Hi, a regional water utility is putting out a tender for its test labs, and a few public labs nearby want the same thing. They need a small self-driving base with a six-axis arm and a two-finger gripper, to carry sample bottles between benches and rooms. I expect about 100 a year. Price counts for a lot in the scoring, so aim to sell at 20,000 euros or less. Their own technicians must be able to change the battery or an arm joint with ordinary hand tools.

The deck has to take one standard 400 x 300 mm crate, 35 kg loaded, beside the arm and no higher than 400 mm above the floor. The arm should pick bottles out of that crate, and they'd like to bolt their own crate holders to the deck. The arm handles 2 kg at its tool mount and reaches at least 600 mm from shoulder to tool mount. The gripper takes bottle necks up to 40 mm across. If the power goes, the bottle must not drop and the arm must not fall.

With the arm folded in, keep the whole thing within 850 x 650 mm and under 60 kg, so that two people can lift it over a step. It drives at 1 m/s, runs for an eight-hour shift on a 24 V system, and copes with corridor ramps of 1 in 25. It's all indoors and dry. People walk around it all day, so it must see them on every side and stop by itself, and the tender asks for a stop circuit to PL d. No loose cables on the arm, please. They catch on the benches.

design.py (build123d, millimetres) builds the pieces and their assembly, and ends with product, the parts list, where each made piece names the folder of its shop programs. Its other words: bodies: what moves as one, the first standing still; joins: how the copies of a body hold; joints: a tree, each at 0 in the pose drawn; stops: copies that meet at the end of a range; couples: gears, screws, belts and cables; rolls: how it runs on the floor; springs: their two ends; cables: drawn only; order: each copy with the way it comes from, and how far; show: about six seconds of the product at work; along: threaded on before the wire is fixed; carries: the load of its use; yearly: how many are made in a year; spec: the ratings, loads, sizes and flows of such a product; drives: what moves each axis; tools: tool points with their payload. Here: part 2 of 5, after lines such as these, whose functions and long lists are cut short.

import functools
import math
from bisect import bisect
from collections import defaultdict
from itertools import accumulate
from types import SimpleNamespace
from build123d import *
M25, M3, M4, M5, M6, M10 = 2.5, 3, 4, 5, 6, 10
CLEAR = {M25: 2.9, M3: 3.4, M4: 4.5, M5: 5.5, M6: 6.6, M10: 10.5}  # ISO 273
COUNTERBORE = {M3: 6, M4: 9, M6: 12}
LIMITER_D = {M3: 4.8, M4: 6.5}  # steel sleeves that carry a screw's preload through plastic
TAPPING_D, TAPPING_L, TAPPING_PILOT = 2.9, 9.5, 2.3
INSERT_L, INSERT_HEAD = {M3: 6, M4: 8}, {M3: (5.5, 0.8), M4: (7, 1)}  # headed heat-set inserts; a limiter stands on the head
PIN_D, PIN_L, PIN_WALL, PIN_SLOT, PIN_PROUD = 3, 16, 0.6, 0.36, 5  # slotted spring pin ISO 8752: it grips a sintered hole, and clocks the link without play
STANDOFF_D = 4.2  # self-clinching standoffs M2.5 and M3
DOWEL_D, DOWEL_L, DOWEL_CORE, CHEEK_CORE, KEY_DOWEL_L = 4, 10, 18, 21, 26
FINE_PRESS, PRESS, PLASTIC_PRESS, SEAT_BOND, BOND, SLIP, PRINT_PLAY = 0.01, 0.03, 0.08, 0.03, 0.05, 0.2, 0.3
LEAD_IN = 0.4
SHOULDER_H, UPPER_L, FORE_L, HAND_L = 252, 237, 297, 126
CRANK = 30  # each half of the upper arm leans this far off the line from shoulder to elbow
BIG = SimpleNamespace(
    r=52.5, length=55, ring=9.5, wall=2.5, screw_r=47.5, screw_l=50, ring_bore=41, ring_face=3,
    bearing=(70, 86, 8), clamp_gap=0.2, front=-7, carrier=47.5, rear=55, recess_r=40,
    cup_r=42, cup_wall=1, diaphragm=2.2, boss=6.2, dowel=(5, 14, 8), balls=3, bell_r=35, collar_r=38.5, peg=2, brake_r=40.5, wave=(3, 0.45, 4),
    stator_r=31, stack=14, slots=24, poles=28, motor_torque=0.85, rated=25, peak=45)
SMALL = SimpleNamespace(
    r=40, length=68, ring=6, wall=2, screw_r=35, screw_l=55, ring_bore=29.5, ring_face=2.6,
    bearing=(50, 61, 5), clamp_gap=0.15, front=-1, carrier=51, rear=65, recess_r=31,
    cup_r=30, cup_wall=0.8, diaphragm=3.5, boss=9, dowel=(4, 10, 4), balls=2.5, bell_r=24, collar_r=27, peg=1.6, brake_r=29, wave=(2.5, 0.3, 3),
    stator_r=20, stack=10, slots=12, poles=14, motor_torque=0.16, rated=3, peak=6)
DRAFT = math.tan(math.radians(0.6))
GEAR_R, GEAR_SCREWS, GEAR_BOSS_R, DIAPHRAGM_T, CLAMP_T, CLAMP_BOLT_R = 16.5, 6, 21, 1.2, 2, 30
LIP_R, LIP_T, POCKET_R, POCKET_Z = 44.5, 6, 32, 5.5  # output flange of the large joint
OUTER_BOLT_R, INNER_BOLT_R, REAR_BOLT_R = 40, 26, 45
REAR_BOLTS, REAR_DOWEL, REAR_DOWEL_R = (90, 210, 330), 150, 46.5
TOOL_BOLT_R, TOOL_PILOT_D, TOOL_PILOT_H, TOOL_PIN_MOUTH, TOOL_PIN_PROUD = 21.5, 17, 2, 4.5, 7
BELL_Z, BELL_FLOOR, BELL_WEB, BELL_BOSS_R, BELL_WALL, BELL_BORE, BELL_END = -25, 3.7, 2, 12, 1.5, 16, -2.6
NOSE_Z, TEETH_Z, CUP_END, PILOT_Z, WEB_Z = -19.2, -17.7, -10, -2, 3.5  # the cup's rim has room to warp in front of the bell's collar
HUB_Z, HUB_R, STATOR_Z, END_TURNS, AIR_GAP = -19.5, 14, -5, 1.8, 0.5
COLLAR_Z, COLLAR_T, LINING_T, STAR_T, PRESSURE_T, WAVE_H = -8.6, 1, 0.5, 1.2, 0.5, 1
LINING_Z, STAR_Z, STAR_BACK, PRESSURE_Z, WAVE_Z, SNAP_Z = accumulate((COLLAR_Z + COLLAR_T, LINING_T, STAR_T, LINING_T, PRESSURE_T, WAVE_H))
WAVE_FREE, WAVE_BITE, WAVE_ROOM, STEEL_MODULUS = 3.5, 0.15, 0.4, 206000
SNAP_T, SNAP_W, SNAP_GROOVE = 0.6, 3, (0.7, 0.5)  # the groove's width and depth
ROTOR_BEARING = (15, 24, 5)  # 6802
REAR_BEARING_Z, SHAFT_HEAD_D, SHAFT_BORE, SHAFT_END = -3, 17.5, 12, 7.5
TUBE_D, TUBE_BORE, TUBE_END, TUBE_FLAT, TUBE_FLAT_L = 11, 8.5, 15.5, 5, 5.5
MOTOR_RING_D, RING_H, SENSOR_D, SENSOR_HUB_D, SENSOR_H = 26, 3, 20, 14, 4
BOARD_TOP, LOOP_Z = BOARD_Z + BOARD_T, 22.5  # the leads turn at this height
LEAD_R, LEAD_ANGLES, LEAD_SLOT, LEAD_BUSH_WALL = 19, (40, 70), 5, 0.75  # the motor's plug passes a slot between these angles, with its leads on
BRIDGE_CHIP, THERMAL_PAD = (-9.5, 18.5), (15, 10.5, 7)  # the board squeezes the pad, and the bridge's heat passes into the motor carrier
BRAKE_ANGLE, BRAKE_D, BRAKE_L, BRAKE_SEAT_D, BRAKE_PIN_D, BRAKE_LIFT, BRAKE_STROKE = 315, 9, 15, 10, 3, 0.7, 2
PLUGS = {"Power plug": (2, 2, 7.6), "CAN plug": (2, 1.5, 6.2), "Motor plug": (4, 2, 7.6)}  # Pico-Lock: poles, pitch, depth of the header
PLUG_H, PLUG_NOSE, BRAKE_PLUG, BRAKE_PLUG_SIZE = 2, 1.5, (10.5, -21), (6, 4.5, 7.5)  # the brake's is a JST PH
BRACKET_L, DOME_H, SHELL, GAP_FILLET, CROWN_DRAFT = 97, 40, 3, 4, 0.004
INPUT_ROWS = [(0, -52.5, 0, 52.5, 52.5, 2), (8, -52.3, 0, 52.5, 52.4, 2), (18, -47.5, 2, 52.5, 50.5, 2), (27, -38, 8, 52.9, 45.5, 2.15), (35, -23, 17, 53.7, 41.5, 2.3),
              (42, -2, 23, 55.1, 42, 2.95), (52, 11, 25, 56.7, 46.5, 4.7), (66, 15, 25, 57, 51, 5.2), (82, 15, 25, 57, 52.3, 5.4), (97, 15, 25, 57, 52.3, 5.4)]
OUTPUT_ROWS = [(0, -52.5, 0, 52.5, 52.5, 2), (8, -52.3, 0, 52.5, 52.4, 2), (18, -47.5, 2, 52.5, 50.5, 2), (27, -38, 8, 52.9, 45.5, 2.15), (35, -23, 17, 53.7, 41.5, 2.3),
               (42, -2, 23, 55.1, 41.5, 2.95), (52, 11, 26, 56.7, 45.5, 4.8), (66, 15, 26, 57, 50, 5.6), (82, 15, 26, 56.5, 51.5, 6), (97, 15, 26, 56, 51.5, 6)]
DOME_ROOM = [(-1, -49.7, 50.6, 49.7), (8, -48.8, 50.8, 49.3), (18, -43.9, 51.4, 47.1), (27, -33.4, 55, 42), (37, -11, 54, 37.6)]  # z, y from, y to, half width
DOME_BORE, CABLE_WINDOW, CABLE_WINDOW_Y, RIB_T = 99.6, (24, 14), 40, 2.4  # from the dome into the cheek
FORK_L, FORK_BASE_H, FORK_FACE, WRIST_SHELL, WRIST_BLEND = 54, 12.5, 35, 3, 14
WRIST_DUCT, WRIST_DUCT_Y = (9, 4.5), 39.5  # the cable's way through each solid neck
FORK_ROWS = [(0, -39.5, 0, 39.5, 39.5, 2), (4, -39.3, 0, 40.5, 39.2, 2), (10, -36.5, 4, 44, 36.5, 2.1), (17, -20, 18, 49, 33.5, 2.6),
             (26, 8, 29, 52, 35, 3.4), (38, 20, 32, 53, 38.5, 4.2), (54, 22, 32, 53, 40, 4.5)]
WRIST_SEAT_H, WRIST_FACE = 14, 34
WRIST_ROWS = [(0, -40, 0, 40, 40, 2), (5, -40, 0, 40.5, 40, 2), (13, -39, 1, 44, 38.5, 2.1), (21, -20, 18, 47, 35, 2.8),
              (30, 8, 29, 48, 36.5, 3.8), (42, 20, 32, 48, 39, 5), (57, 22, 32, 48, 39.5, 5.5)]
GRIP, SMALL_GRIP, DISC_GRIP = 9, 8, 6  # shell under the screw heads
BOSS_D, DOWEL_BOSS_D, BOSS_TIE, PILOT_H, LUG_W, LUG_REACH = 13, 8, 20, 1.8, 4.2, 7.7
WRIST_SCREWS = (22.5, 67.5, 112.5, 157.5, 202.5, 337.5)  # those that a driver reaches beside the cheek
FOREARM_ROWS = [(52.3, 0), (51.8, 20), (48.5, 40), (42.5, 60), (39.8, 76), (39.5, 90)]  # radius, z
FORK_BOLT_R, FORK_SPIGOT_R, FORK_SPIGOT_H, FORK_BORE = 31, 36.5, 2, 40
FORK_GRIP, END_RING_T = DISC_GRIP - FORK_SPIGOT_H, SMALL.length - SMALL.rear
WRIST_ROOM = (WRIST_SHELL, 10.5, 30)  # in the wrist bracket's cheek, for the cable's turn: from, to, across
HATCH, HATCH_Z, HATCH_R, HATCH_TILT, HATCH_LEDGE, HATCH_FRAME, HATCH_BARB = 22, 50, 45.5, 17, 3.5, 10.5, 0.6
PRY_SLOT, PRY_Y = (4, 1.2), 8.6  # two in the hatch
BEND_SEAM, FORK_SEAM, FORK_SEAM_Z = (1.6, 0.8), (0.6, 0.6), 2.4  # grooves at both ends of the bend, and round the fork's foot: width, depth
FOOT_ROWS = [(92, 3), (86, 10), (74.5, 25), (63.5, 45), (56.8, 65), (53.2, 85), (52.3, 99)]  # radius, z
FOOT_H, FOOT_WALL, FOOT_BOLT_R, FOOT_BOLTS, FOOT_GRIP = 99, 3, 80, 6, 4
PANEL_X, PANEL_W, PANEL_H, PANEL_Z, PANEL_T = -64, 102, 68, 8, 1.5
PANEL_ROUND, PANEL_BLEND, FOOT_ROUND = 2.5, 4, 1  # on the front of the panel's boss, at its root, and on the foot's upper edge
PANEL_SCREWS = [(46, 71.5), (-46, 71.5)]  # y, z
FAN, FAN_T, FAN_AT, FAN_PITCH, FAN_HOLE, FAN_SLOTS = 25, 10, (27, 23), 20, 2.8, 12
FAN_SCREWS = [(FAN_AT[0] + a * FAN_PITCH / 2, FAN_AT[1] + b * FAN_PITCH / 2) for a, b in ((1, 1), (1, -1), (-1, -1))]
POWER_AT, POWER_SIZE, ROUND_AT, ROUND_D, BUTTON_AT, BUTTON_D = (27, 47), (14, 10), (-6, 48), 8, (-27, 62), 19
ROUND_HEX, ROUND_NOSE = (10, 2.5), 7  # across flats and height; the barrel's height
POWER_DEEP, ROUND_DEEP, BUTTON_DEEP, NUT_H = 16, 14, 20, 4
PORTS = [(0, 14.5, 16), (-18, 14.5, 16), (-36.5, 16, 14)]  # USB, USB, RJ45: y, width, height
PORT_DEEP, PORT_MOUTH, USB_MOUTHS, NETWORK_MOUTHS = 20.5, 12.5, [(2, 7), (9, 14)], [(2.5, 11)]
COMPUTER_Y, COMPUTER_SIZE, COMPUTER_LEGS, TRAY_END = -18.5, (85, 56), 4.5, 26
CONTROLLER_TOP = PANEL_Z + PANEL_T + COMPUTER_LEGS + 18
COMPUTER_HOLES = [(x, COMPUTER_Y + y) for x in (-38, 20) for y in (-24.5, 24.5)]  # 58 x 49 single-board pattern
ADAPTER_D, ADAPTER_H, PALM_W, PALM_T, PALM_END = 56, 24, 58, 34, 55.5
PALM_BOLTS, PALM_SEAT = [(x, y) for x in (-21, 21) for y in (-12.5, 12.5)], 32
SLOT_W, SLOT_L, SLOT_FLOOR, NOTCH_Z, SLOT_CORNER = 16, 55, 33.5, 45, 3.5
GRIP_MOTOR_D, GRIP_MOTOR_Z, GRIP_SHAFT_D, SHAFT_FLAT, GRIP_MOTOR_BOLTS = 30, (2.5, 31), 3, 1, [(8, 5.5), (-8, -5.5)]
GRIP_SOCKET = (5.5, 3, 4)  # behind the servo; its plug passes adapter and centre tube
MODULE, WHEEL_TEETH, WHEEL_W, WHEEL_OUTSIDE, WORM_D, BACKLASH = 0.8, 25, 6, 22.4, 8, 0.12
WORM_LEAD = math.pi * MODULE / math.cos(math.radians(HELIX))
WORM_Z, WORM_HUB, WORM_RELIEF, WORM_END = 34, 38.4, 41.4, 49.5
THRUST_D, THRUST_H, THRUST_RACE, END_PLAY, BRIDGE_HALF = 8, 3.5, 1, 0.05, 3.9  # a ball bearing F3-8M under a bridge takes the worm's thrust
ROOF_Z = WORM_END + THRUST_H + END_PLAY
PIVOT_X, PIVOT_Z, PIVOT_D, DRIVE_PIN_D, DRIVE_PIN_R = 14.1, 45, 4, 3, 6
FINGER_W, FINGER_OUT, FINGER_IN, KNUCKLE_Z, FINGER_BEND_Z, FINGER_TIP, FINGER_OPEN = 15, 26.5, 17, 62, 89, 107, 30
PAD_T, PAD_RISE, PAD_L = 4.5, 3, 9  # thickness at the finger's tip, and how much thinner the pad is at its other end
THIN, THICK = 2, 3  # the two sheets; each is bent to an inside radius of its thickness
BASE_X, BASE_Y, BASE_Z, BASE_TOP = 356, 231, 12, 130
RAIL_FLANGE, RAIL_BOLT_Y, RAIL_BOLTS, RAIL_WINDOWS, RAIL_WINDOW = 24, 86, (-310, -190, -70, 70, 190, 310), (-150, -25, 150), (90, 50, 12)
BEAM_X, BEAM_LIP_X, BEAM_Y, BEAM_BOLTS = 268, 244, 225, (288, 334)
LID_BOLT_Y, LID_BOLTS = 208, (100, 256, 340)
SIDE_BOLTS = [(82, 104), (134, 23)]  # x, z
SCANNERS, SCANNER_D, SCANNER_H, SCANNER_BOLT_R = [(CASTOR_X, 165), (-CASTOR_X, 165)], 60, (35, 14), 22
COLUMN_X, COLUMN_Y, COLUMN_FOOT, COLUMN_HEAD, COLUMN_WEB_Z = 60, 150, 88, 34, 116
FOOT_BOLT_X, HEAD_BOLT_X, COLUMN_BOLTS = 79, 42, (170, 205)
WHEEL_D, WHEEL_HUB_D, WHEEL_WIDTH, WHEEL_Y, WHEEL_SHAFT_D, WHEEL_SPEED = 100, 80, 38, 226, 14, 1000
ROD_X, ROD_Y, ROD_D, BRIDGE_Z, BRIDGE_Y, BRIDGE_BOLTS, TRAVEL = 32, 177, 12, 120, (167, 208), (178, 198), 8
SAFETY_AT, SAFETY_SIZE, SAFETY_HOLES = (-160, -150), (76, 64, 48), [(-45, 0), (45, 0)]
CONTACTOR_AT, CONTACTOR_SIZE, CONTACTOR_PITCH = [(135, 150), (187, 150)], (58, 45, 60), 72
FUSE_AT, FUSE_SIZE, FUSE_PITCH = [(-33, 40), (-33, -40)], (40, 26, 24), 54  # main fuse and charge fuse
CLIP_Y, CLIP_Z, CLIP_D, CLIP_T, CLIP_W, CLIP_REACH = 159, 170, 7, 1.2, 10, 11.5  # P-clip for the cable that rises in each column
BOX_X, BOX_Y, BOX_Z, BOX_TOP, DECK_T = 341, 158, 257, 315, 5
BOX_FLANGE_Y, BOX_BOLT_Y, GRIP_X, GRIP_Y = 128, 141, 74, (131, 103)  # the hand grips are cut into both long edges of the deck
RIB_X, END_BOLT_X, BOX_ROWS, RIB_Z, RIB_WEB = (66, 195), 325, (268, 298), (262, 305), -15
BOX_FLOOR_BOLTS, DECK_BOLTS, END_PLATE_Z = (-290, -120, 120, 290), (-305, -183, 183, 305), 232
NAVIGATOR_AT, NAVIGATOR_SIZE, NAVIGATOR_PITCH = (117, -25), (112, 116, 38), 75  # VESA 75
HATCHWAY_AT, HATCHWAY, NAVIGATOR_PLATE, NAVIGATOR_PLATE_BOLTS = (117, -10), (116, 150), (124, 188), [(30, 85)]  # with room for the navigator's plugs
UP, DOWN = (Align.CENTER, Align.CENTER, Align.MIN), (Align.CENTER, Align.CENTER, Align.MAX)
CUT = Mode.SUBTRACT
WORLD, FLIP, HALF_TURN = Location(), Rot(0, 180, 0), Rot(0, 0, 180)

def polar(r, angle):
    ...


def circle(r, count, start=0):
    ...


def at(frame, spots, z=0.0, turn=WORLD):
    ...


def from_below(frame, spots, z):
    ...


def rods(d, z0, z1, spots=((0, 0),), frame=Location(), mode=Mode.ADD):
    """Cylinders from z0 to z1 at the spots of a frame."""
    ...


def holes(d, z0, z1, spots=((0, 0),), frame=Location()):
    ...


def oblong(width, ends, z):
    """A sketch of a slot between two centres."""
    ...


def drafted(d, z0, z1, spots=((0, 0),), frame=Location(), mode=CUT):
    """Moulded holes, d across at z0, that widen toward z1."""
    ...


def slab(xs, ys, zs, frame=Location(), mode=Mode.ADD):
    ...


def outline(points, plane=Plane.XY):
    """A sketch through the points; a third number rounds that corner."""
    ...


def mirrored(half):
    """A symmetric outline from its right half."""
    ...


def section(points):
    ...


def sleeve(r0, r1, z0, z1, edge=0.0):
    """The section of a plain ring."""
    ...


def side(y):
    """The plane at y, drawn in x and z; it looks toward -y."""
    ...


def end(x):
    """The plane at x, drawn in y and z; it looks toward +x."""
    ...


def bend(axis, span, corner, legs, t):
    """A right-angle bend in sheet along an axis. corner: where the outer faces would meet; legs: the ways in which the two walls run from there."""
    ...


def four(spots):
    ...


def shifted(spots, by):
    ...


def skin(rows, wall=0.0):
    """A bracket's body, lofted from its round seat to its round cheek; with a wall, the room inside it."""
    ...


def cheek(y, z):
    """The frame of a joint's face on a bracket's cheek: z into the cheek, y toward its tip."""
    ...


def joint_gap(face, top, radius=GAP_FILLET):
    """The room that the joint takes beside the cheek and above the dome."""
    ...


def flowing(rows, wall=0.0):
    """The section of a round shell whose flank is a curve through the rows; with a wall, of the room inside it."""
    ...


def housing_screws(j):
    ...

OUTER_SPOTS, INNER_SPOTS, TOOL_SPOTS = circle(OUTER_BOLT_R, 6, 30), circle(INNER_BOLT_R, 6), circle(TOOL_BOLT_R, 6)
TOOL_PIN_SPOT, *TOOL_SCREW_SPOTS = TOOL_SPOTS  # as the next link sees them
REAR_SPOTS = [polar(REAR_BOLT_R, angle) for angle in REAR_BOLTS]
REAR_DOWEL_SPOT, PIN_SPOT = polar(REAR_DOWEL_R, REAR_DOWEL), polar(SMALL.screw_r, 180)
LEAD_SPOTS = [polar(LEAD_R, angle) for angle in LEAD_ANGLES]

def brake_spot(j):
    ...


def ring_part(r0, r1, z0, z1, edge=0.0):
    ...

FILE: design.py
def make_wave_spring(j):
    """At its working height; its crests press into the rings on both sides."""
    width, thick, waves = j.wave
    rise = (WAVE_H - thick) / 2 + WAVE_BITE
    rims = [Edge.make_spline([(*polar(j.bell_r + WAVE_ROOM + out, angle), WAVE_Z - WAVE_BITE + rise * (1 + math.cos(math.radians(waves * angle)))) for angle in range(0, 360, 5)], periodic=True)
            for out in (0, width)]
    with BuildPart() as spring:
        extrude(Face.make_surface_from_curves(*rims), amount=thick, dir=(0, 0, 1))
    return spring.part


def make_snap_ring(j):
    """Its gap lies between two crests of the wave spring."""
    bore = j.bell_r - SNAP_GROOVE[1]
    with BuildPart() as ring:
        revolve(section(sleeve(bore, bore + SNAP_W, 0, SNAP_T)), Axis.Z)
        slab((0, j.r), (-2, 2), (0, SNAP_T), Rot(0, 0, 180 / j.wave[2]), CUT)
    return ring.part


@functools.cache
def make_stator(side_r, stack, slots):
    with BuildPart() as stator:
        with BuildSketch(Plane.XY.offset(STATOR_Z)):
            Circle(side_r)
            with PolarLocations(0, slots):
                Polygon(polar(HUB_R + 1.6, -72 / slots), polar(side_r - 1.2, -108 / slots), (side_r - 1, -0.8), (side_r + 1, -0.8), (side_r + 1, 0.8), (side_r - 1, 0.8),
                        polar(side_r - 1.2, 108 / slots), polar(HUB_R + 1.6, 72 / slots), align=None, mode=CUT)
            Circle(HUB_R + BOND / 2, mode=CUT)
        extrude(amount=-stack)
    return stator.part


def make_windings(j):
    with BuildPart() as windings:
        revolve(section(sleeve(HUB_R + 1.8, j.stator_r - 1.6, STATOR_Z - j.stack - END_TURNS, STATOR_Z + END_TURNS, 0.8)), Axis.Z)
        add(make_stator(j.stator_r, j.stack, j.slots), mode=CUT)
    return windings.part


def make_magnet_rotor(j):
    outside, gap = j.bell_r - BELL_WALL - BOND / 2, j.stator_r + AIR_GAP
    with BuildPart() as rotor:
        with BuildSketch(Plane.XY.offset(STATOR_Z)):
            Circle(outside)
            Circle(gap, mode=CUT)
            with PolarLocations(gap, j.poles):
                Rectangle(outside - gap, 1.5, mode=CUT)
        extrude(amount=-j.stack)
    return rotor.part


def make_motor_encoder_ring():
    bore, hub, foot = (ROTOR_BEARING[0] + BOND) / 2, SHAFT_HEAD_D / 2, REAR_BEARING_Z + ROTOR_BEARING[2]
    with BuildPart() as ring:
        revolve(section([(bore, foot), (hub, foot), (hub, SHAFT_END - RING_H), (MOTOR_RING_D / 2, SHAFT_END - RING_H), (MOTOR_RING_D / 2, SHAFT_END), (bore, SHAFT_END)]), Axis.Z)
    return ring.part


def make_angle_sensor():
    """Reads the output's angle on a resistive track, which the rotor's magnet ring can't disturb."""
    return ring_part(SENSOR_HUB_D / 2 + 0.05, SENSOR_D / 2, BOARD_TOP, BOARD_TOP + SENSOR_H)


def make_angle_sensor_hub():
    """Its sprung flat takes up the play on the centre tube."""
    with BuildPart() as hub:
        revolve(section(sleeve(TUBE_D / 2 + 0.06, SENSOR_HUB_D / 2, BOARD_TOP + 0.2, BOARD_TOP + SENSOR_H, 0.3)), Axis.Z)
        slab((TUBE_FLAT, TUBE_D / 2 + 0.5), (-2.6, 2.6), (BOARD_TOP + 1, BOARD_TOP + SENSOR_H - 0.3))
    return hub.part


def make_plug(kind):
    """With its header, as one piece; the leads leave toward +x. Those of the bus pass the centre tube ready made"""
    poles, pitch, depth = PLUGS[kind]
    half = (poles + 2) * pitch / 2
    with BuildPart() as plug:
        slab((-depth / 2, depth / 2), (-half, half), (0, PLUG_H))
        slab((depth / 2, depth / 2 + PLUG_NOSE), (0.6 - half, half - 0.6), (0.2, PLUG_H))
    return plug.part


def make_brake_plug():
    """With its header, as one piece"""
    with BuildPart() as plug:
        Box(*BRAKE_PLUG_SIZE, align=UP)
    return plug.part


def make_lead_bush():
    """Its slit shank snaps through the carrier's web; the motor's plug passes it."""
    shank, catch = LEAD_SLOT - 0.1, PILOT_Z - 0.15
    with BuildPart() as bush:
        extrude(oblong(shank, LEAD_SPOTS, catch), amount=WEB_Z - catch)
        extrude(oblong(shank + 1.6, LEAD_SPOTS, WEB_Z), amount=1)
        extrude(oblong(shank + 0.7, LEAD_SPOTS, catch), amount=-0.9, taper=25)
        extrude(oblong(LEAD_SLOT - 2 * LEAD_BUSH_WALL, LEAD_SPOTS, WEB_Z + 1), amount=catch - WEB_Z - 2, mode=CUT)
        for spot in LEAD_SPOTS:
            slab((-LEAD_SLOT, LEAD_SLOT), (-0.5, 0.5), (catch - 2, WEB_Z), Pos(*spot) * Rot(0, 0, sum(LEAD_ANGLES) / 2), CUT)
    return bush.part


def make_thermal_pad():
    with BuildPart() as pad:
        Box(*THERMAL_PAD, align=UP)
    return pad.part


def make_brake():
    """Without power its spring sets the pin between two teeth of the brake star. Drawn as one piece, with the pin pulled in"""
    with BuildPart() as brake:
        rods(BRAKE_D, WEB_Z, WEB_Z + BRAKE_L)
        rods(M6, PILOT_Z + 0.5, WEB_Z)
        rods(BRAKE_PIN_D, STAR_BACK + BRAKE_LIFT, PILOT_Z + 0.5)
    return brake.part


# ================================================================ Arm shells
SEAT = HALF_TURN  # the frame of a joint's rear face under a bracket's dome
INPUT_CHEEK = cheek(BIG.length / 2, BRACKET_L)
OUTPUT_FACE = BIG.length / 2 + 1
OUTPUT_CHEEK = cheek(OUTPUT_FACE + LIP_T, BRACKET_L)
WRIST_L = HAND_L + SMALL.front - SMALL.length
FORK_CHEEK, WRIST_CHEEK = cheek(FORK_FACE, FORK_L), cheek(WRIST_FACE, WRIST_L)
CHEEK_SPOTS = circle(OUTER_BOLT_R, 3, 90)
LIP_DOWEL_SPOT = (-OUTER_BOLT_R, 0)  # as the next link sees it
BEND_R = (UPPER_L / 2 / math.cos(math.radians(CRANK)) - BRACKET_L) / math.tan(math.radians(CRANK))
BEND_ENDS = [FLIP, Pos(BEND_R, 0, 0) * Rot(0, 2 * CRANK, 0) * Pos(-BEND_R, 0, 0) * SEAT]
FOREARM_L = FOREARM_ROWS[-1][1]
FORK_SPOTS, WRIST_SPOTS = circle(FORK_BOLT_R, 4, 45), [polar(SMALL.screw_r, angle) for angle in WRIST_SCREWS]
FORK_PIN_SPOT = (0, -FORK_BOLT_R)
HATCH_FRAME_AT = Pos(-HATCH_R, 0, HATCH_Z) * Rot(0, HATCH_TILT - 90, 0)


def keep_bosses(frame, spots, d, height, reach=8):
    """Leaves screw bosses standing in a room; each runs out to the wall."""
    with BuildSketch(Plane(frame).offset(-2)) as bosses:
        for x, y in spots:
            with Locations(Vector(x, y) + Vector(x, y).normalized() * (reach / 2)):
                SlotCenterToCenter(reach, d, rotation=math.degrees(math.atan2(y, x)))
    extrude(bosses.sketch, amount=height + 2, mode=CUT)


def keep_moulded_bosses(frame, spots, d, height, inward=0.0, tie=RIB_T):
    """Leaves round, drafted bosses standing in a room; a rib ties each to the wall."""
    drafted(d, -2, height, spots, frame)
    with BuildSketch(Plane(frame).offset(-2)) as ribs:
        for x, y in spots:
            with Locations(Vector(x, y) + Vector(x, y).normalized() * ((BOSS_TIE - inward) / 2)):
                Rectangle(BOSS_TIE + inward, tie, rotation=math.degrees(math.atan2(y, x)))
    extrude(ribs.sketch, amount=height + 2, taper=-0.6, mode=CUT)


def keep_ring(frame, r0, r1, z0, z1):
    add(frame * ring_part(r0, r1, z0, z1), mode=CUT)


def screw_holes(frame, spots, size, grip, reach):
    holes(CLEAR[size], 0, grip, spots, frame)
    holes(COUNTERBORE[size], grip, reach, spots, frame)


def limiter_holes(frame, spots, size, grip, reach, moulded=True):
    """Seats for the steel sleeves, under their counterbores."""
    holes(LIMITER_D[size] - PLASTIC_PRESS, -FORK_SPIGOT_H, grip, spots, frame)
    (drafted if moulded else holes)(COUNTERBORE[size], grip, reach, spots, frame)


def insert_holes(frame, spots, size):
    """From the face at z = 0 down; the insert's head lies flush."""
    holes(size + 1, -INSERT_L[size] - 2, 0, spots, frame)
    holes(INSERT_HEAD[size][0], -INSERT_HEAD[size][1], 0, spots, frame)


def moulded_screw_holes(frame, spots, size, grip, reach):
    drafted(CLEAR[size], grip, -PILOT_H, spots, frame)
    drafted(COUNTERBORE[size], grip, reach, spots, frame)


def dowel_hole(frame, spot, depth):
    """Straight where the dowel sits; beyond that it only cores out the boss."""
    holes(DOWEL_D + BOND, 0, DOWEL_L / 2 + 1, [spot], frame)
    drafted(DOWEL_D - 0.5, depth, 0, [spot], frame)


def rear_seat(frame, dowel_depth):
    """Three sleeved screws, which hold 68 N m by friction, a dowel hole and three pilot lugs for the rear face of a large joint."""
    for angle in REAR_BOLTS:
        extrude(outline([(BIG.recess_r - 2.6, -1.5), (BIG.recess_r - SLIP / 2, -1.5, 1), (BIG.recess_r - SLIP / 2, 1.5, 1), (BIG.recess_r - 2.6, 1.5)], Plane(frame * Rot(0, 0, angle))), amount=-PILOT_H)
    limiter_holes(frame, REAR_SPOTS, M4, GRIP, DOME_H + GAP_FILLET + 1)
    dowel_hole(frame, REAR_DOWEL_SPOT, dowel_depth)


def lip_seat(frame, dowel_depth):
    """The recess that takes a large joint's output flange, and its dowel hole."""
    drafted(2 * LIP_R + SLIP, 0, -LIP_T - 1, frame=frame)
    dowel_hole(frame, LIP_DOWEL_SPOT, dowel_depth)


def dome_room(grow=0.0):
    """Narrows all the way up, so that one core draws out through the seat."""
    with BuildPart() as room:
        for z, y0, y1, half in DOME_ROOM:
            with BuildSketch(Plane.XY.offset(z + grow * (z > 30))), Locations((0, (y0 + y1) / 2)):
                Ellipse(half + grow, (y1 - y0) / 2 + grow)
        loft(ruled=True)
        drafted(DOME_BORE + 2 * grow, DOME_H, -2, mode=Mode.INTERSECT)
    return room.part


def cable_window():
    with BuildPart() as window:
        with BuildSketch(Plane.XY.offset(-1)), Locations((0, CABLE_WINDOW_Y)):
            RectangleRounded(*CABLE_WINDOW, 5)
        extrude(amount=DOME_H + SHELL + 4, taper=0.8)
    return window.part


def cheek_room(rows, wall, face):
    floor, mouth = DOME_H + wall / 10, face - GAP_FILLET
    with BuildPart() as room:
        add(skin(rows, wall))
        extrude(outline([(mouth, floor), (100, floor + 2 * DRAFT * (100 - mouth)), (100, 200), (mouth, 200)], end(-100)), amount=200, mode=Mode.INTERSECT)
    return room.part


def rim_ribs(r):
    """An arc between the lower bosses of a cheek, with a gap for the cable."""
    gap = CABLE_WINDOW[0] / 2 + 3
    with BuildPart() as ribs:
        revolve(outline([(r - RIB_T, -2), (r, -2), (r + 0.4, 32), (r - RIB_T - 0.4, 32)], Plane.XZ.rotated((0, 0, REAR_BOLTS[1]))), Axis.Z, REAR_BOLTS[2] - REAR_BOLTS[1])
        extrude(outline(mirrored([(gap + 0.5, -3), (gap, 33)]), Plane.XZ), amount=2 * r, mode=CUT)
    return ribs.part


def bracket_shell(rows, face, spots, dowel_spot, rib_r, inward):
    """A dome on the rear face of a large joint, and a cheek that is open toward the next one; two ribs close the rim between its lower bosses."""
    frame = cheek(face, BRACKET_L)
    with BuildPart() as dome:
        add(dome_room())
        keep_moulded_bosses(SEAT, REAR_SPOTS, BOSS_D, DOME_H + 2, LUG_REACH, LUG_W)
        keep_moulded_bosses(SEAT, [REAR_DOWEL_SPOT], DOWEL_BOSS_D, DOME_H + 2, tie=6)
    with BuildPart() as hollow:
        add(cheek_room(rows, SHELL, face))
        keep_moulded_bosses(frame, spots, BOSS_D, 32, inward, LUG_W)
        keep_moulded_bosses(frame, [dowel_spot], DOWEL_BOSS_D, 32, tie=5)
        add(frame * rim_ribs(rib_r), mode=CUT)
    with BuildPart() as shell:
        add(skin(rows))
        extrude(joint_gap(face, DOME_H), amount=200, mode=CUT)
        for room in (dome.part, hollow.part, cable_window()):
            add(room, mode=CUT)
        rear_seat(SEAT, DOWEL_CORE)
    return shell.part


def make_input_bracket():
    """Sits on one joint, or on the bend, and carries the next joint by its rear face."""
    with BuildPart() as bracket:
        add(bracket_shell(INPUT_ROWS, BIG.length / 2, REAR_SPOTS, REAR_DOWEL_SPOT, BIG.r - 2, LUG_REACH))
        rear_seat(INPUT_CHEEK, CHEEK_CORE)
    return bracket.part


def make_output_bracket():
    """Is turned by one joint's output flange, and carries the bend or the next joint on its seat."""
    with BuildPart() as bracket:
        add(bracket_shell(OUTPUT_ROWS, OUTPUT_FACE, CHEEK_SPOTS, LIP_DOWEL_SPOT, LIP_R + RIB_T + 0.6, 0))
        lip_seat(OUTPUT_CHEEK, 15)
        limiter_holes(OUTPUT_CHEEK, CHEEK_SPOTS, M4, GRIP, 30)
    return bracket.part


def make_upper_arm_bend():
    """Each end copies the rear face of a large joint."""
    about = Axis((BEND_R, 0, 0), (0, 1, 0))
    with BuildPart() as room:
        with BuildSketch():
            Circle(BIG.r - SHELL)
        revolve(axis=about, revolution_arc=2 * CRANK)
        for frame in BEND_ENDS:
            keep_ring(frame, BIG.recess_r, 60, -5, 1)
            keep_bosses(frame * FLIP, REAR_SPOTS, 10, INSERT_L[M4] + 4)
    with BuildPart() as tube:
        with BuildSketch():
            Circle(BIG.r)
        revolve(axis=about, revolution_arc=2 * CRANK)
        add(room.part, mode=CUT)
        for frame in BEND_ENDS:
            insert_holes(frame, REAR_SPOTS, M4)
            rods(DOWEL_D - SLIP, 0, DOWEL_L / 2, [REAR_DOWEL_SPOT], frame)
            keep_ring(frame, BIG.r - BEND_SEAM[1], BIG.r + 1, -BEND_SEAM[0], 0)
    return tube.part


def make_forearm():
    """Its spigot is screwed into the output flange from inside, through the narrow end."""
    plate, floor = LIP_T + 0.5, LIP_T + BIG.front - POCKET_Z
    with BuildPart() as room:
        revolve(flowing(FOREARM_ROWS, SHELL), Axis.Z)
        holes(2 * BIG.r, -1, plate + 7)
        keep_bosses(Pos(0, 0, FOREARM_L - FORK_SPIGOT_H) * FLIP, [*FORK_SPOTS, FORK_PIN_SPOT], 9, 13)
        slab((-HATCH / 2 - 2, HATCH / 2 + 2), (-HATCH / 2 - 2, HATCH / 2 + 2), (-HATCH_FRAME, 2), HATCH_FRAME_AT, CUT)
    with BuildPart() as forearm:
        revolve(flowing(FOREARM_ROWS), Axis.Z)
        add(room.part, mode=CUT)
        holes(2 * LIP_R + PRINT_PLAY, 0, plate)
        holes(DOWEL_D + PRINT_PLAY, 0, LIP_T + DOWEL_L / 2 + 1, [LIP_DOWEL_SPOT])
        revolve(section([(0, floor), (POCKET_R - PRINT_PLAY / 2, floor, 0.8), (POCKET_R - PRINT_PLAY / 2, plate), (0, plate)]), Axis.Z)
        holes(2 * GEAR_BOSS_R - 1, floor, floor + 4)
        holes(2 * GEAR_R, floor, plate + 8)
        limiter_holes(Pos(0, 0, floor), INNER_SPOTS, M4, GRIP, 22, moulded=False)
        keep_ring(Location(), FOREARM_ROWS[-1][0] - FORK_SEAM[1], BIG.r, FOREARM_L - FORK_SEAM[0], FOREARM_L)
        holes(2 * FORK_SPIGOT_R, FOREARM_L - FORK_SPIGOT_H, FOREARM_L)
        insert_holes(Pos(0, 0, FOREARM_L - FORK_SPIGOT_H), FORK_SPOTS, M3)
        holes(PIN_D, FOREARM_L + PIN_PROUD - PIN_L, FOREARM_L, [FORK_PIN_SPOT])
        with BuildSketch(Plane(HATCH_FRAME_AT).offset(-HATCH_LEDGE)):
            RectangleRounded(HATCH, HATCH, 4)
        extrude(amount=8, mode=CUT)
        slab((-7, 7), (-8, 8), (-HATCH_FRAME - 1, 0), HATCH_FRAME_AT, CUT)
    return forearm.part


def make_hatch():
    """Closes the opening for tool leads in the forearm; two legs snap behind its frame."""
    with BuildPart() as hatch:
        with BuildSketch(Plane(HATCH_FRAME_AT).offset(-HATCH_LEDGE)):
            RectangleRounded(HATCH - 0.6, HATCH - 0.6, 3.7)
        extrude(amount=8)
        revolve(flowing(FOREARM_ROWS), Axis.Z, mode=Mode.INTERSECT)
        with BuildSketch(Plane(HATCH_FRAME_AT).offset(1 - HATCH_LEDGE)), GridLocations(0, 2 * PRY_Y, 1, 2):
            SlotOverall(*PRY_SLOT)
        extrude(amount=8, mode=CUT)
        catch, barb = -HATCH_FRAME - PRINT_PLAY, 8 + HATCH_BARB
        for turn in (0, 180):
            leg = outline([(6.9, -HATCH_LEDGE), (7.9, -HATCH_LEDGE), (7.9, catch), (barb, catch), (barb, catch - 0.5), (7.7, catch - 2.2), (6.9, catch - 2.2)],
                          Plane(HATCH_FRAME_AT * Rot(0, 0, turn) * Plane.YZ.location))
            extrude(leg, amount=4, both=True)
    return hatch.part


def small_seat(frame, spots, reach):
    """For the rear face of a small joint: room for its board's leads and its brake, a pilot that passes through the end ring into the carrier, sleeved screws and a pin hole."""
    rise, inner = LOOP_Z + 1.5 - (SMALL.length - SMALL.carrier), SMALL.recess_r - 1.6
    add(frame * ring_part(inner, SMALL.recess_r - PRINT_PLAY / 2, -4.5, 1))
    holes(2 * inner, -1, rise, frame=frame)
    holes(BRAKE_SEAT_D, -5, rise, [brake_spot(SMALL)], frame)
    limiter_holes(frame, spots, M3, SMALL_GRIP, reach, moulded=False)
    holes(PIN_D, 0, PIN_PROUD + 0.5, [PIN_SPOT], frame)


def wrist_link(rows, face, top, frame, play):
    """A solid body whose flat seat blends into its cheek, cut back round the joint."""
    with BuildPart() as link:
        add(skin(rows))
        extrude(joint_gap(face, top, WRIST_BLEND), amount=200, mode=CUT)
        holes(2 * (SMALL.r + play), -100, 0, frame=frame)
    return link.part


def wrist_duct(start, floor, top):
    """From inside the seat, out under the blend and up the neck."""
    width, deep = WRIST_DUCT
    near, far = WRIST_DUCT_Y - deep / 2, WRIST_DUCT_Y + deep / 2
    route = [(start, floor), (far - 9, floor), (far, floor + 11, 6), (far, top), (near, top), (near, floor + 11, 3), (near - 6, floor + 5), (start, floor + 5)]
    extrude(outline(route, end(-width / 2)), amount=width, mode=CUT)


def make_wrist_fork():
    """Sits on the forearm and carries the wrist joint by its rear face."""
    with BuildPart() as fork:
        add(wrist_link(FORK_ROWS, FORK_FACE, FORK_BASE_H, FORK_CHEEK, 0.5))
        rods(2 * FORK_SPIGOT_R - PRINT_PLAY, -FORK_SPIGOT_H, 0)
        holes(FORK_BORE, -FORK_SPIGOT_H, FORK_BASE_H - 2 * WRIST_SHELL)
        keep_ring(Location(), FORK_ROWS[0][4] - FORK_SEAM[1], BIG.r, FORK_SEAM_Z, FORK_SEAM_Z + FORK_SEAM[0])
        limiter_holes(Location(), FORK_SPOTS, M3, FORK_GRIP, FORK_BASE_H + WRIST_BLEND, moulded=False)
        holes(PIN_D, -FORK_SPIGOT_H, PIN_PROUD + 0.5, [FORK_PIN_SPOT])
        small_seat(FORK_CHEEK, housing_screws(SMALL), 22)
        wrist_duct(0, 2, FORK_L - 20)
        holes(COUNTERBORE[M3], 1, 22, TOOL_SPOTS, FORK_CHEEK)
    return fork.part


def make_wrist_bracket():
    """Is turned by the wrist joint's disc, and carries the last joint on its seat."""
    with BuildPart() as bracket:
        add(wrist_link(WRIST_ROWS, WRIST_FACE, WRIST_SEAT_H, WRIST_CHEEK, 1))
        small_seat(SEAT, WRIST_SPOTS, WRIST_SEAT_H + WRIST_BLEND)
        rods(TOOL_PILOT_D - PRINT_PLAY, 0.3 - TOOL_PILOT_H, 0, frame=WRIST_CHEEK)
        holes(TUBE_D + 1, -TOOL_PILOT_H, WRIST_ROOM[0], frame=WRIST_CHEEK)
        holes(WRIST_ROOM[2], *WRIST_ROOM[:2], frame=WRIST_CHEEK)
        wrist_duct(18, 5, WRIST_L)
        limiter_holes(WRIST_CHEEK, TOOL_SCREW_SPOTS, M3, DISC_GRIP, 20, moulded=False)
        holes(PIN_D, 0, DISC_GRIP, [TOOL_PIN_SPOT], WRIST_CHEEK)
        holes(COUNTERBORE[M3], DISC_GRIP, 20, [TOOL_PIN_SPOT], WRIST_CHEEK)
        holes(4.5, -0.5, 20, housing_screws(SMALL), WRIST_CHEEK)
    return bracket.part


FOOT_SEAT = Pos(0, 0, FOOT_H - LIP_T) * FLIP
FOOT_SPOTS = circle(FOOT_BOLT_R, FOOT_BOLTS)
PANEL_FACE = Location(end(PANEL_X))


def panel_boss(wall):
    """The two ends of the flat boss that carries the connector panel."""
    top = PANEL_Z + PANEL_H + 4.5 - wall
    return [outline(mirrored([(w, 1), (w - 1, top + rise, 7 - wall)]), end(x)) for x, w, rise in ((PANEL_X - 2, PANEL_W / 2 + 5 - wall, 0), (-18, PANEL_W / 2 - 3 - wall, 3))]


def cut_panel_face(wall, bottom):
    extrude(outline([(-100, bottom), (PANEL_X + wall - 1, bottom), (PANEL_X + wall + 0.2, FOOT_H), (-100, FOOT_H)], Plane.XZ), amount=100, both=True, mode=CUT)


def foot_room(wall, top):
    with BuildPart() as room:
        revolve(flowing([(FOOT_ROWS[0][0] + 2.5, -1), *FOOT_ROWS[1:]], wall), Axis.Z)
        loft(panel_boss(wall))
        cut_panel_face(wall + 1, -2)
        holes(2 * BIG.r + 10, top, FOOT_H + 1)
    return room.part


def panel_opening(reach):
    """The panel's recess, the window behind it and the two screw holes, from so far outside."""
    half, top = PANEL_W / 2, PANEL_Z + PANEL_H
    with BuildPart() as opening:
        extrude(outline(mirrored([(half + 0.3, PANEL_Z - 0.2), (half + 0.3, top + 0.3, 4)]), end(PANEL_X - reach)), amount=reach + PANEL_T)
        extrude(outline(mirrored([(half - 2.5, PANEL_Z - 0.2), (half - 2.5, 66), (half - 9, 66), (half - 9, top - 1.5)]), end(PANEL_X)), amount=FOOT_WALL + 1.5)
        drafted(TAPPING_PILOT, TAPPING_L + 1, 0, PANEL_SCREWS, PANEL_FACE, Mode.ADD)
    return opening.part


def make_foot():
    rim, seat = FOOT_ROWS[0], FOOT_H - LIP_T
    with BuildPart() as rib:
        extrude(outline([(30, FOOT_H), (30, seat - GRIP), (46, 62), (68, 20), (100, 20), (100, FOOT_H)], Plane.XZ), amount=2, both=True)
        extrude(outline(mirrored([(0.7, 19), (1.5, FOOT_H)]), end(0)), amount=100, mode=Mode.INTERSECT)
    with BuildPart() as room:
        add(foot_room(FOOT_WALL, seat - FOOT_WALL))
        revolve(section([(LIP_R + 2.4, seat - FOOT_WALL - 1), (BIG.r - 2.9, seat - FOOT_WALL - 1), (BIG.r - 3.3, FOOT_H - FOOT_WALL), (LIP_R + 2.8, FOOT_H - FOOT_WALL)]), Axis.Z)
        keep_moulded_bosses(Location(), FOOT_SPOTS, COUNTERBORE[M6] + 2 * RIB_T, 40)
        for spots, d in ((OUTER_SPOTS, BOSS_D - 1.5), ([(OUTER_BOLT_R, 0)], DOWEL_BOSS_D + 1)):
            keep_moulded_bosses(Pos(0, 0, seat - GRIP + 2), spots, d, GRIP + LIP_T)
        for angle in (0, 60, 120, 240, 300):
            add(Rot(0, 0, angle) * rib.part, mode=CUT)
        for y, z in PANEL_SCREWS:
            with BuildSketch(Plane.XY.offset(z - 3)), Locations((PANEL_X + 6, y)):
                RectangleRounded(13, 5.2, 1.5)
            extrude(amount=12, taper=-0.8, mode=CUT)
    with BuildPart() as boss:
        loft(panel_boss(0))
        cut_panel_face(0, 0)
        fillet(boss.faces().sort_by(Axis.X)[0].edges().filter_by(lambda edge: edge.center().Z > PANEL_Z), PANEL_ROUND)
    with BuildPart() as foot:
        revolve(flowing(FOOT_ROWS), Axis.Z)
        fillet(foot.faces().sort_by(Axis.Z)[-1].edges(), FOOT_ROUND)
        rods(2 * rim[0], 0, rim[1])
        cut_panel_face(0, FOOT_GRIP)
        add(boss.part)
        fillet(foot.edges(Select.NEW).filter_by(lambda edge: edge.center().Z > PANEL_H / 2), PANEL_BLEND)
        add(room.part, mode=CUT)
        add(panel_opening(2), mode=CUT)
        moulded_screw_holes(Location(), FOOT_SPOTS, M6, FOOT_GRIP, 45)
        lip_seat(FOOT_SEAT, 7)
        drafted(56, 0, FOOT_WALL + 1, frame=FOOT_SEAT)
        holes(LIMITER_D[M4] - PLASTIC_PRESS, 0, GRIP, OUTER_SPOTS, FOOT_SEAT)
    return foot.part

def make_connector_panel():
    """The face plate; a tray for the controller is folded from its lower edge."""
    half, top, tray = PANEL_W / 2, PANEL_Z + PANEL_H, (COMPUTER_Y - 29, COMPUTER_Y + 30)
    foot = PANEL_Z + 2 * PANEL_T
    with BuildPart() as panel:
        extrude(outline([(-half, foot), (tray[1], foot), (tray[1], foot + 1), (tray[1] + 2, foot + 1), (tray[1] + 2, PANEL_Z), (half, PANEL_Z, 2), (half, top, 4), (-half, top, 4)], end(PANEL_X)), amount=PANEL_T)
        bend("Y", tray, (PANEL_X, PANEL_Z), (1, 1), PANEL_T)
        slab((PANEL_X + 2 * PANEL_T, TRAY_END), tray, (PANEL_Z, PANEL_Z + PANEL_T))
        with BuildSketch(end(PANEL_X)):
            for y, width, height in PORTS:
                with Locations((y, PANEL_Z + PANEL_T + COMPUTER_LEGS + 1.5 + height / 2)):
                    Rectangle(width + 0.6, height + 0.6)
            with Locations(POWER_AT):
                Rectangle(POWER_SIZE[0] + SLIP, POWER_SIZE[1] + SLIP)
            with Locations(ROUND_AT):
                Circle(ROUND_D / 2 + 0.1)
            with Locations(BUTTON_AT):
                Circle(BUTTON_D / 2 + 0.1)
            with Locations((1, 64)), GridLocations(0, 4, 1, 4):
                SlotOverall(18, 2)
            with Locations(FAN_AT), PolarLocations(7.8, FAN_SLOTS):
                Polygon((-1.8, -0.85), (1.8, -1.75), (1.8, 1.75), (-1.8, 0.85), align=None)
            with Locations(*PANEL_SCREWS):
                Circle(1.6)
            with Locations(*FAN_SCREWS):
                Circle(CLEAR[M25] / 2)
        extrude(amount=PANEL_T, mode=CUT)
        holes(STANDOFF_D, PANEL_Z, PANEL_Z + PANEL_T, COMPUTER_HOLES)
    return panel.part


# Bought parts of the foot
def make_arm_controller():
    """A single-board computer with its supply and CAN module on top."""
    board, front = PANEL_Z + PANEL_T + COMPUTER_LEGS, PANEL_X + PANEL_T + 1
    with BuildPart() as controller:
        slab((front, front + COMPUTER_SIZE[0]), (COMPUTER_Y - COMPUTER_SIZE[1] / 2, COMPUTER_Y + COMPUTER_SIZE[1] / 2), (board, board + 1.5))
        slab((-32, 14), (COMPUTER_Y - 26, COMPUTER_Y + 26), (board + 1.5, CONTROLLER_TOP))
        holes(CLEAR[M25], board, board + 1.5, COMPUTER_HOLES)
    return controller.part


def make_port(width, height, mouths):
    """A shielded socket on the controller's board, flush with the panel; mouths: from and to, above the board."""
    with BuildPart() as port:
        slab((0, PORT_DEEP), (-width / 2, width / 2), (0, height))
        for span in mouths:
            slab((0, PORT_DEEP / 2), (-PORT_MOUTH / 2, PORT_MOUTH / 2), span, mode=CUT)
    return port.part


def make_fan():
    """Frame and rotor as one piece"""
    with BuildPart() as fan:
        with BuildSketch():
            RectangleRounded(FAN, FAN, 2)
            Circle(FAN / 2 - 1, mode=CUT)
            Circle(6)
            with PolarLocations(8.5, 7):
                Rectangle(7, 2, rotation=20)
            with GridLocations(FAN_PITCH, FAN_PITCH, 2, 2):
                Circle(FAN_HOLE / 2, mode=CUT)
        extrude(amount=-FAN_T)
    return fan.part


def make_round_socket():
    """A hexagon bears on the panel, and the barrel in front of it takes the plug's nut."""
    with BuildPart() as socket:
        add(panel_part(ROUND_D, ROUND_NOSE, ROUND_D, ROUND_DEEP))
        with BuildSketch():
            RegularPolygon(ROUND_HEX[0] / 2, 6, major_radius=False)
        extrude(amount=ROUND_HEX[1])
        holes(ROUND_D - 2, ROUND_HEX[1], ROUND_NOSE)
    return socket.part


def make_power_socket():
    """Six poles at 4.2 pitch; it snaps into the panel."""
    width, height = POWER_SIZE
    with BuildPart() as socket:
        slab((-width / 2, width / 2), (-height / 2, height / 2), (-POWER_DEEP, 0))
        slab((-width / 2 - 0.8, width / 2 + 0.8), (-height / 2 - 0.8, height / 2 + 0.8), (0, 1.5))
        slab((-1.7, 1.7), (height / 2, height / 2 + 3.5), (0, 1.5))
        extrude(outline(mirrored([(width / 2 + 0.5, -PANEL_T - 0.05), (width / 2, -PANEL_T - 4)]), Plane.XZ), amount=2, both=True)
        with Locations((0, 0, 1.5)), GridLocations(4.2, 4.2, 3, 2):
            Box(3.5, 3.5, 9, align=DOWN, mode=CUT)
    return socket.part


def panel_part(head_d, head_h, thread, deep, recess=0.0):
    """A round part whose head bears on a panel at z = 0."""
    with BuildPart() as part:
        revolve(section([(0, -deep), (thread / 2, -deep, 0.5), (thread / 2, 0), (head_d / 2, 0), (head_d / 2, head_h, min(1, head_h / 3)), (0, head_h)]), Axis.Z)
        if recess:
            holes(recess, head_h - 0.8, head_h)
    return part.part


def panel_nut(thread):
    with BuildPart() as nut:
        with BuildSketch():
            RegularPolygon(thread / 2 + 2.5, 6 if thread < 20 else 12, major_radius=False)
            Circle(thread / 2, mode=CUT)
        extrude(amount=-NUT_H)
    return nut.part


# ================================================================ Gripper
def adapter_section():
    floor, pilot = GRIP_MOTOR_Z[0] - 0.5, (TOOL_PILOT_D - 0.1) / 2
    return [(TUBE_D / 2 + 0.5, 0.3 - TOOL_PILOT_H), (pilot, 0.3 - TOOL_PILOT_H, LEAD_IN), (pilot, 0), (ADAPTER_D / 2, 0, 0.5), (ADAPTER_D / 2, ADAPTER_H, 1.5),
            (GRIP_MOTOR_D / 2 + 0.1, ADAPTER_H, LEAD_IN), (GRIP_MOTOR_D / 2 + 0.1, floor), (TUBE_D / 2 + 0.5, floor)]


def make_gripper_adapter():
    with BuildPart() as adapter:
        revolve(section(adapter_section()), Axis.Z)
        screw_holes(Location(), TOOL_SCREW_SPOTS, M3, DISC_GRIP, ADAPTER_H)
        holes(PIN_D, 0, ADAPTER_H, [TOOL_PIN_SPOT])
        holes(M3 - 0.5, 0, ADAPTER_H, PALM_BOLTS)
        holes(M3, ADAPTER_H - 11, ADAPTER_H, PALM_BOLTS)
    return adapter.part


PALM_CORNER, PALM_BEVEL, WORM_HOLE = 5, 3, 10.5


def make_gripper_body():
    with BuildPart() as body:
        with BuildSketch(Plane.XY.offset(ADAPTER_H)):
            RectangleRounded(PALM_W, PALM_T, PALM_CORNER)
        extrude(amount=PALM_END - ADAPTER_H)
        for s in (-1, 1):
            extrude(outline([(s * (PALM_W / 2 - PALM_BEVEL), PALM_END), (s * PALM_W / 2, PALM_END), (s * PALM_W / 2, PALM_END - PALM_BEVEL)], Plane.XZ), amount=PALM_T, both=True, mode=CUT)
        for floor, reach in ((SLOT_FLOOR, SLOT_L / 2), (NOTCH_Z, PALM_W)):
            with BuildSketch(Plane.XY.offset(floor)), GridLocations(reach + BRIDGE_HALF, 0, 2, 1):
                RectangleRounded(reach - BRIDGE_HALF, SLOT_W, SLOT_CORNER)
            extrude(amount=PALM_END, mode=CUT)
        holes(GRIP_MOTOR_D + 0.1, ADAPTER_H, GRIP_MOTOR_Z[1])
        holes(WORM_HOLE, ADAPTER_H, ROOF_Z)
        holes(CLEAR[M25], ADAPTER_H, SLOT_FLOOR, GRIP_MOTOR_BOLTS)
        screw_holes(Pos(0, 0, ADAPTER_H), PALM_BOLTS, M3, PALM_SEAT - ADAPTER_H, PALM_END)
        holes(PIVOT_D - FINE_PRESS, -PALM_T, PALM_T, [(-PIVOT_X, PIVOT_Z), (PIVOT_X, PIVOT_Z)], Location(Plane.XZ))
    return body.part


DRIVE_PIN_ANGLE = 65  # the drive pin lies along the finger's root


def make_finger():
    """The finger on the +x side, shut; its forked root straddles the worm wheel."""
    hub, tip = 7.5, PAD_T + 0.1
    with BuildPart() as finger:
        extrude(outline([(PIVOT_X + 7, PIVOT_Z - 2), (FINGER_OUT, KNUCKLE_Z, 10), (FINGER_OUT, FINGER_BEND_Z, 6), (tip + 5, FINGER_TIP, 2), (tip, FINGER_TIP), (tip, FINGER_TIP - PAD_L - 1),
                         (FINGER_IN, FINGER_BEND_Z - 4, 4), (FINGER_IN, KNUCKLE_Z + 1, 10), (PIVOT_X - 6, PIVOT_Z + 3)], Plane.XZ), amount=FINGER_W / 2, both=True)
        rods(2 * hub, -FINGER_W / 2, FINGER_W / 2, [(PIVOT_X, PIVOT_Z)], Location(Plane.XZ))
        holes(WHEEL_OUTSIDE + 1.2, -WHEEL_W / 2 - PRINT_PLAY, WHEEL_W / 2 + PRINT_PLAY, [(PIVOT_X, PIVOT_Z)], Location(Plane.XZ))
        holes(PIVOT_D + PRINT_PLAY, -FINGER_W, FINGER_W, [(PIVOT_X, PIVOT_Z)], Location(Plane.XZ))
        holes(DRIVE_PIN_D + SLIP, -FINGER_W, FINGER_W, shifted([polar(DRIVE_PIN_R, DRIVE_PIN_ANGLE)], (PIVOT_X, PIVOT_Z)), Location(Plane.XZ))
    return finger.part


def make_finger_pad():
    """A wedge, thickest at the finger's tip, so that the two pads stand parallel on a 40 mm neck"""
    with BuildPart() as pad:
        with BuildSketch():
            RectangleRounded(PAD_L, FINGER_W - 1, 1)
        extrude(amount=PAD_T + 1)
        extrude(outline([(-PAD_L, PAD_T - 1.5 * PAD_RISE), (PAD_L, PAD_T + 0.5 * PAD_RISE), (PAD_L, 3 * PAD_T), (-PAD_L, 3 * PAD_T)], Plane.XZ), amount=FINGER_W, both=True, mode=CUT)
    return pad.part


WHEEL_PITCH_R = WHEEL_TEETH * WORM_LEAD / (2 * math.pi)
WHEEL_BORE = PIVOT_D + 0.03
WORM_TIP_R, WORM_ROOT_R, HOB_R, FLANK = WORM_D / 2 + MODULE, WORM_D / 2 - 1.25 * MODULE, WORM_D / 2 + 1.25 * MODULE, math.tan(math.radians(20))
WORM_GROOVE = WORM_LEAD / 2 + BACKLASH - 2 * (WORM_D / 2 - WORM_ROOT_R) * FLANK  # width at the root
WORM_SCREW_Z = (WORM_Z + WORM_HUB) / 2


def wheel_flank(r, z, way):
    """The point at radius r on one flank of the tooth gap on -x: the furthest that the worm's thread reaches as the two roll together."""
    angles = []
    for k in range(81):
        thread_r = HOB_R - k * (HOB_R - max(abs(z), WORM_ROOT_R)) / 80
        near = PIVOT_X - math.sqrt(max(thread_r**2 - z**2, 0))
        along = WORM_LEAD / 4 + (WORM_D / 2 - thread_r) * FLANK + way * WORM_LEAD * math.asin(max(-1, min(z / thread_r, 1))) / (2 * math.pi)
        if near <= r:
            angles.append(abs(math.acos(near / r) - math.sqrt(r**2 - near**2) / WHEEL_PITCH_R) + along / WHEEL_PITCH_R)
    return polar(r, 180 + way * math.degrees(max(angles)))


def make_worm_wheel():
    """Throated, so that its teeth wrap the worm and touch it along a line: 380 MPa on the flanks at the firmest grip. A tooth lies on +x.
    Their number is odd, so the two pin holes lie half a tooth apart: one for each finger"""
    with BuildPart() as gap:
        for z in (-0.52 * WHEEL_W, -0.26 * WHEEL_W, 0, 0.26 * WHEEL_W, 0.52 * WHEEL_W):
            root, tip = PIVOT_X - math.sqrt(HOB_R**2 - z**2) + 0.02, WHEEL_OUTSIDE / 2 + 0.1
            rise, fall = ([wheel_flank(root + (tip - root) * share, z, way) for share in (0, 0.1, 0.3, 0.6, 1)] for way in (-1, 1))
            with BuildSketch(Plane.XY.offset(z)):
                with BuildLine():
                    Spline(*rise)
                    Line(rise[-1], fall[-1])
                    Spline(*fall[::-1])
                    Line(fall[0], rise[0])
                make_face()
        loft()
    with BuildPart() as wheel:
        with BuildSketch(Plane.XZ):
            Polygon(*sleeve(WHEEL_BORE / 2, WHEEL_OUTSIDE / 2, -WHEEL_W / 2, WHEEL_W / 2), align=None)
            with Locations((PIVOT_X, 0)):
                Circle(WORM_D / 2 - MODULE, mode=CUT)
        revolve(axis=Axis.Z)
        with PolarLocations(0, WHEEL_TEETH):
            add(gap.part, mode=CUT)
        holes(DRIVE_PIN_D - FINE_PRESS, -WHEEL_W, WHEEL_W, circle(DRIVE_PIN_R, 2, DRIVE_PIN_ANGLE))
    return wheel.part


def make_worm():
    """One right-hand start, with a thread on +x at the height of the finger pivots"""
    over, first = WORM_TIP_R + 0.2, PIVOT_Z - 2.5 * WORM_LEAD
    mouth = WORM_GROOVE / 2 + (over - WORM_ROOT_R) * FLANK
    groove = outline([(WORM_ROOT_R, -WORM_GROOVE / 2), (over, -mouth), (over, mouth), (WORM_ROOT_R, WORM_GROOVE / 2)], Plane.XZ)
    turn = sweep(groove, Helix(WORM_LEAD, WORM_LEAD, WORM_D / 2), is_frenet=True)
    with BuildPart() as worm:
        rods(2 * WORM_TIP_R, WORM_RELIEF, WORM_END)
        for k in range(6):
            add(Pos(0, 0, first + k * WORM_LEAD) * turn, mode=CUT)
        rods(2 * WORM_TIP_R, WORM_Z, WORM_HUB)
        rods(2 * (WORM_ROOT_R - 0.1), WORM_HUB, WORM_RELIEF)
        holes(GRIP_SHAFT_D, WORM_Z, WORM_END)
        holes(M25, 0, WORM_TIP_R, [(0, WORM_SCREW_Z)], Location(Plane.XZ))
    return worm.part


def make_gripper_motor():
    with BuildPart() as motor:
        rods(GRIP_MOTOR_D, *GRIP_MOTOR_Z)
        with Locations((0, 0, GRIP_MOTOR_Z[0])):
            Box(*GRIP_SOCKET, align=DOWN)
        holes(GRIP_SHAFT_D + 0.1, GRIP_MOTOR_Z[1] - 9.1, GRIP_MOTOR_Z[1])
        holes(M25, GRIP_MOTOR_Z[1] - 5, GRIP_MOTOR_Z[1], GRIP_MOTOR_BOLTS)
    return motor.part


def make_thrust_ring(turns):
    """The ring on the worm with its balls, or the one under the bridge."""
    race = WORM_END + THRUST_H - THRUST_RACE
    if turns:
        return ring_part(GRIP_SHAFT_D / 2, THRUST_D / 2 - 0.1, WORM_END, race, 0.15)
    return ring_part(GRIP_SHAFT_D / 2 + 0.1, THRUST_D / 2, race + END_PLAY, ROOF_Z, 0.15)


def make_gripper_shaft():
    with BuildPart() as shaft:
        rods(GRIP_SHAFT_D - 0.02, GRIP_MOTOR_Z[1] - 9, ROOF_Z - 0.5)
        slab((-2, 2), (-2, -SHAFT_FLAT), (WORM_Z, WORM_RELIEF), mode=CUT)
    return shaft.part


# ================================================================ Chassis
SIDE_IN, WEB_IN = BASE_Y - THIN, BASE_Y - 2 * THICK  # inner faces of the side panels and of the columns' webs
END_IN, WING_Z = BASE_X - THIN, BOX_Z - THICK
RAIL_SPOTS = [(x, y) for x in RAIL_BOLTS for y in (-RAIL_BOLT_Y, RAIL_BOLT_Y)]
BEAM_SPOTS = [(x, y) for x in BEAM_BOLTS for y in (-RAIL_BOLT_Y, RAIL_BOLT_Y)]
COLUMN_FEET = [(s * FOOT_BOLT_X, -y) for s in (-1, 1) for y in COLUMN_BOLTS]
COLUMN_TOPS = [(s * HEAD_BOLT_X, -y) for s in (-1, 1) for y in COLUMN_BOLTS]
ROD_SPOTS = [(s * ROD_X, -ROD_Y) for s in (-1, 1)]
LID_SPOTS = [(x, y) for x in LID_BOLTS for y in (-LID_BOLT_Y, LID_BOLT_Y)]
ANGLE_Z = SIDE_BOLTS[0][1]
BRIDGE_SPOTS = [(-y, ANGLE_Z) for y in BRIDGE_BOLTS]
WELL = WHEEL_D / 2 + 3
FUSE_SPOTS = [(x, y + s * FUSE_PITCH / 2) for x, y in FUSE_AT for s in (-1, 1)]
CONTACTOR_SPOTS = [(x, y + s * CONTACTOR_PITCH / 2) for x, y in CONTACTOR_AT for s in (-1, 1)]
UNIT_SPOTS = FUSE_SPOTS + CONTACTOR_SPOTS + shifted(SAFETY_HOLES, SAFETY_AT)
CLIP = Location(Plane((THICK - COLUMN_X, -CLIP_Y, CLIP_Z), x_dir=(0, -1, 0), z_dir=(1, 0, 0)))
BOX_IN, BOX_FLOOR_Z = BOX_Y - THIN, BOX_Z + THIN
BOX_FLOOR_SPOTS = [(x, -BOX_BOLT_Y) for x in BOX_FLOOR_BOLTS]
BOX_SIDE_SPOTS = [(s * x, z) for s in (-1, 1) for x in (*RIB_X, END_BOLT_X) for z in BOX_ROWS]
DECK_SPOTS = [(x, y) for x in DECK_BOLTS for y in (-BOX_BOLT_Y, BOX_BOLT_Y)]
SCANNER_SPOTS = circle(SCANNER_BOLT_R, 3, -90)
NAVIGATOR_SPOTS, NAVIGATOR_PLATE_SPOTS = shifted(four([(NAVIGATOR_PITCH / 2, NAVIGATOR_PITCH / 2)]), NAVIGATOR_AT), shifted(four(NAVIGATOR_PLATE_BOLTS), HATCHWAY_AT)


def on(plane):
    return Location(plane)


def tab_nuts(x):
    return [(M4, at(on(side(BOX_IN - THIN)), [(x, z) for z in BOX_ROWS])), (M4, from_below(on(side(THIN - BOX_IN)), [(x, z) for z in BOX_ROWS], 0))]
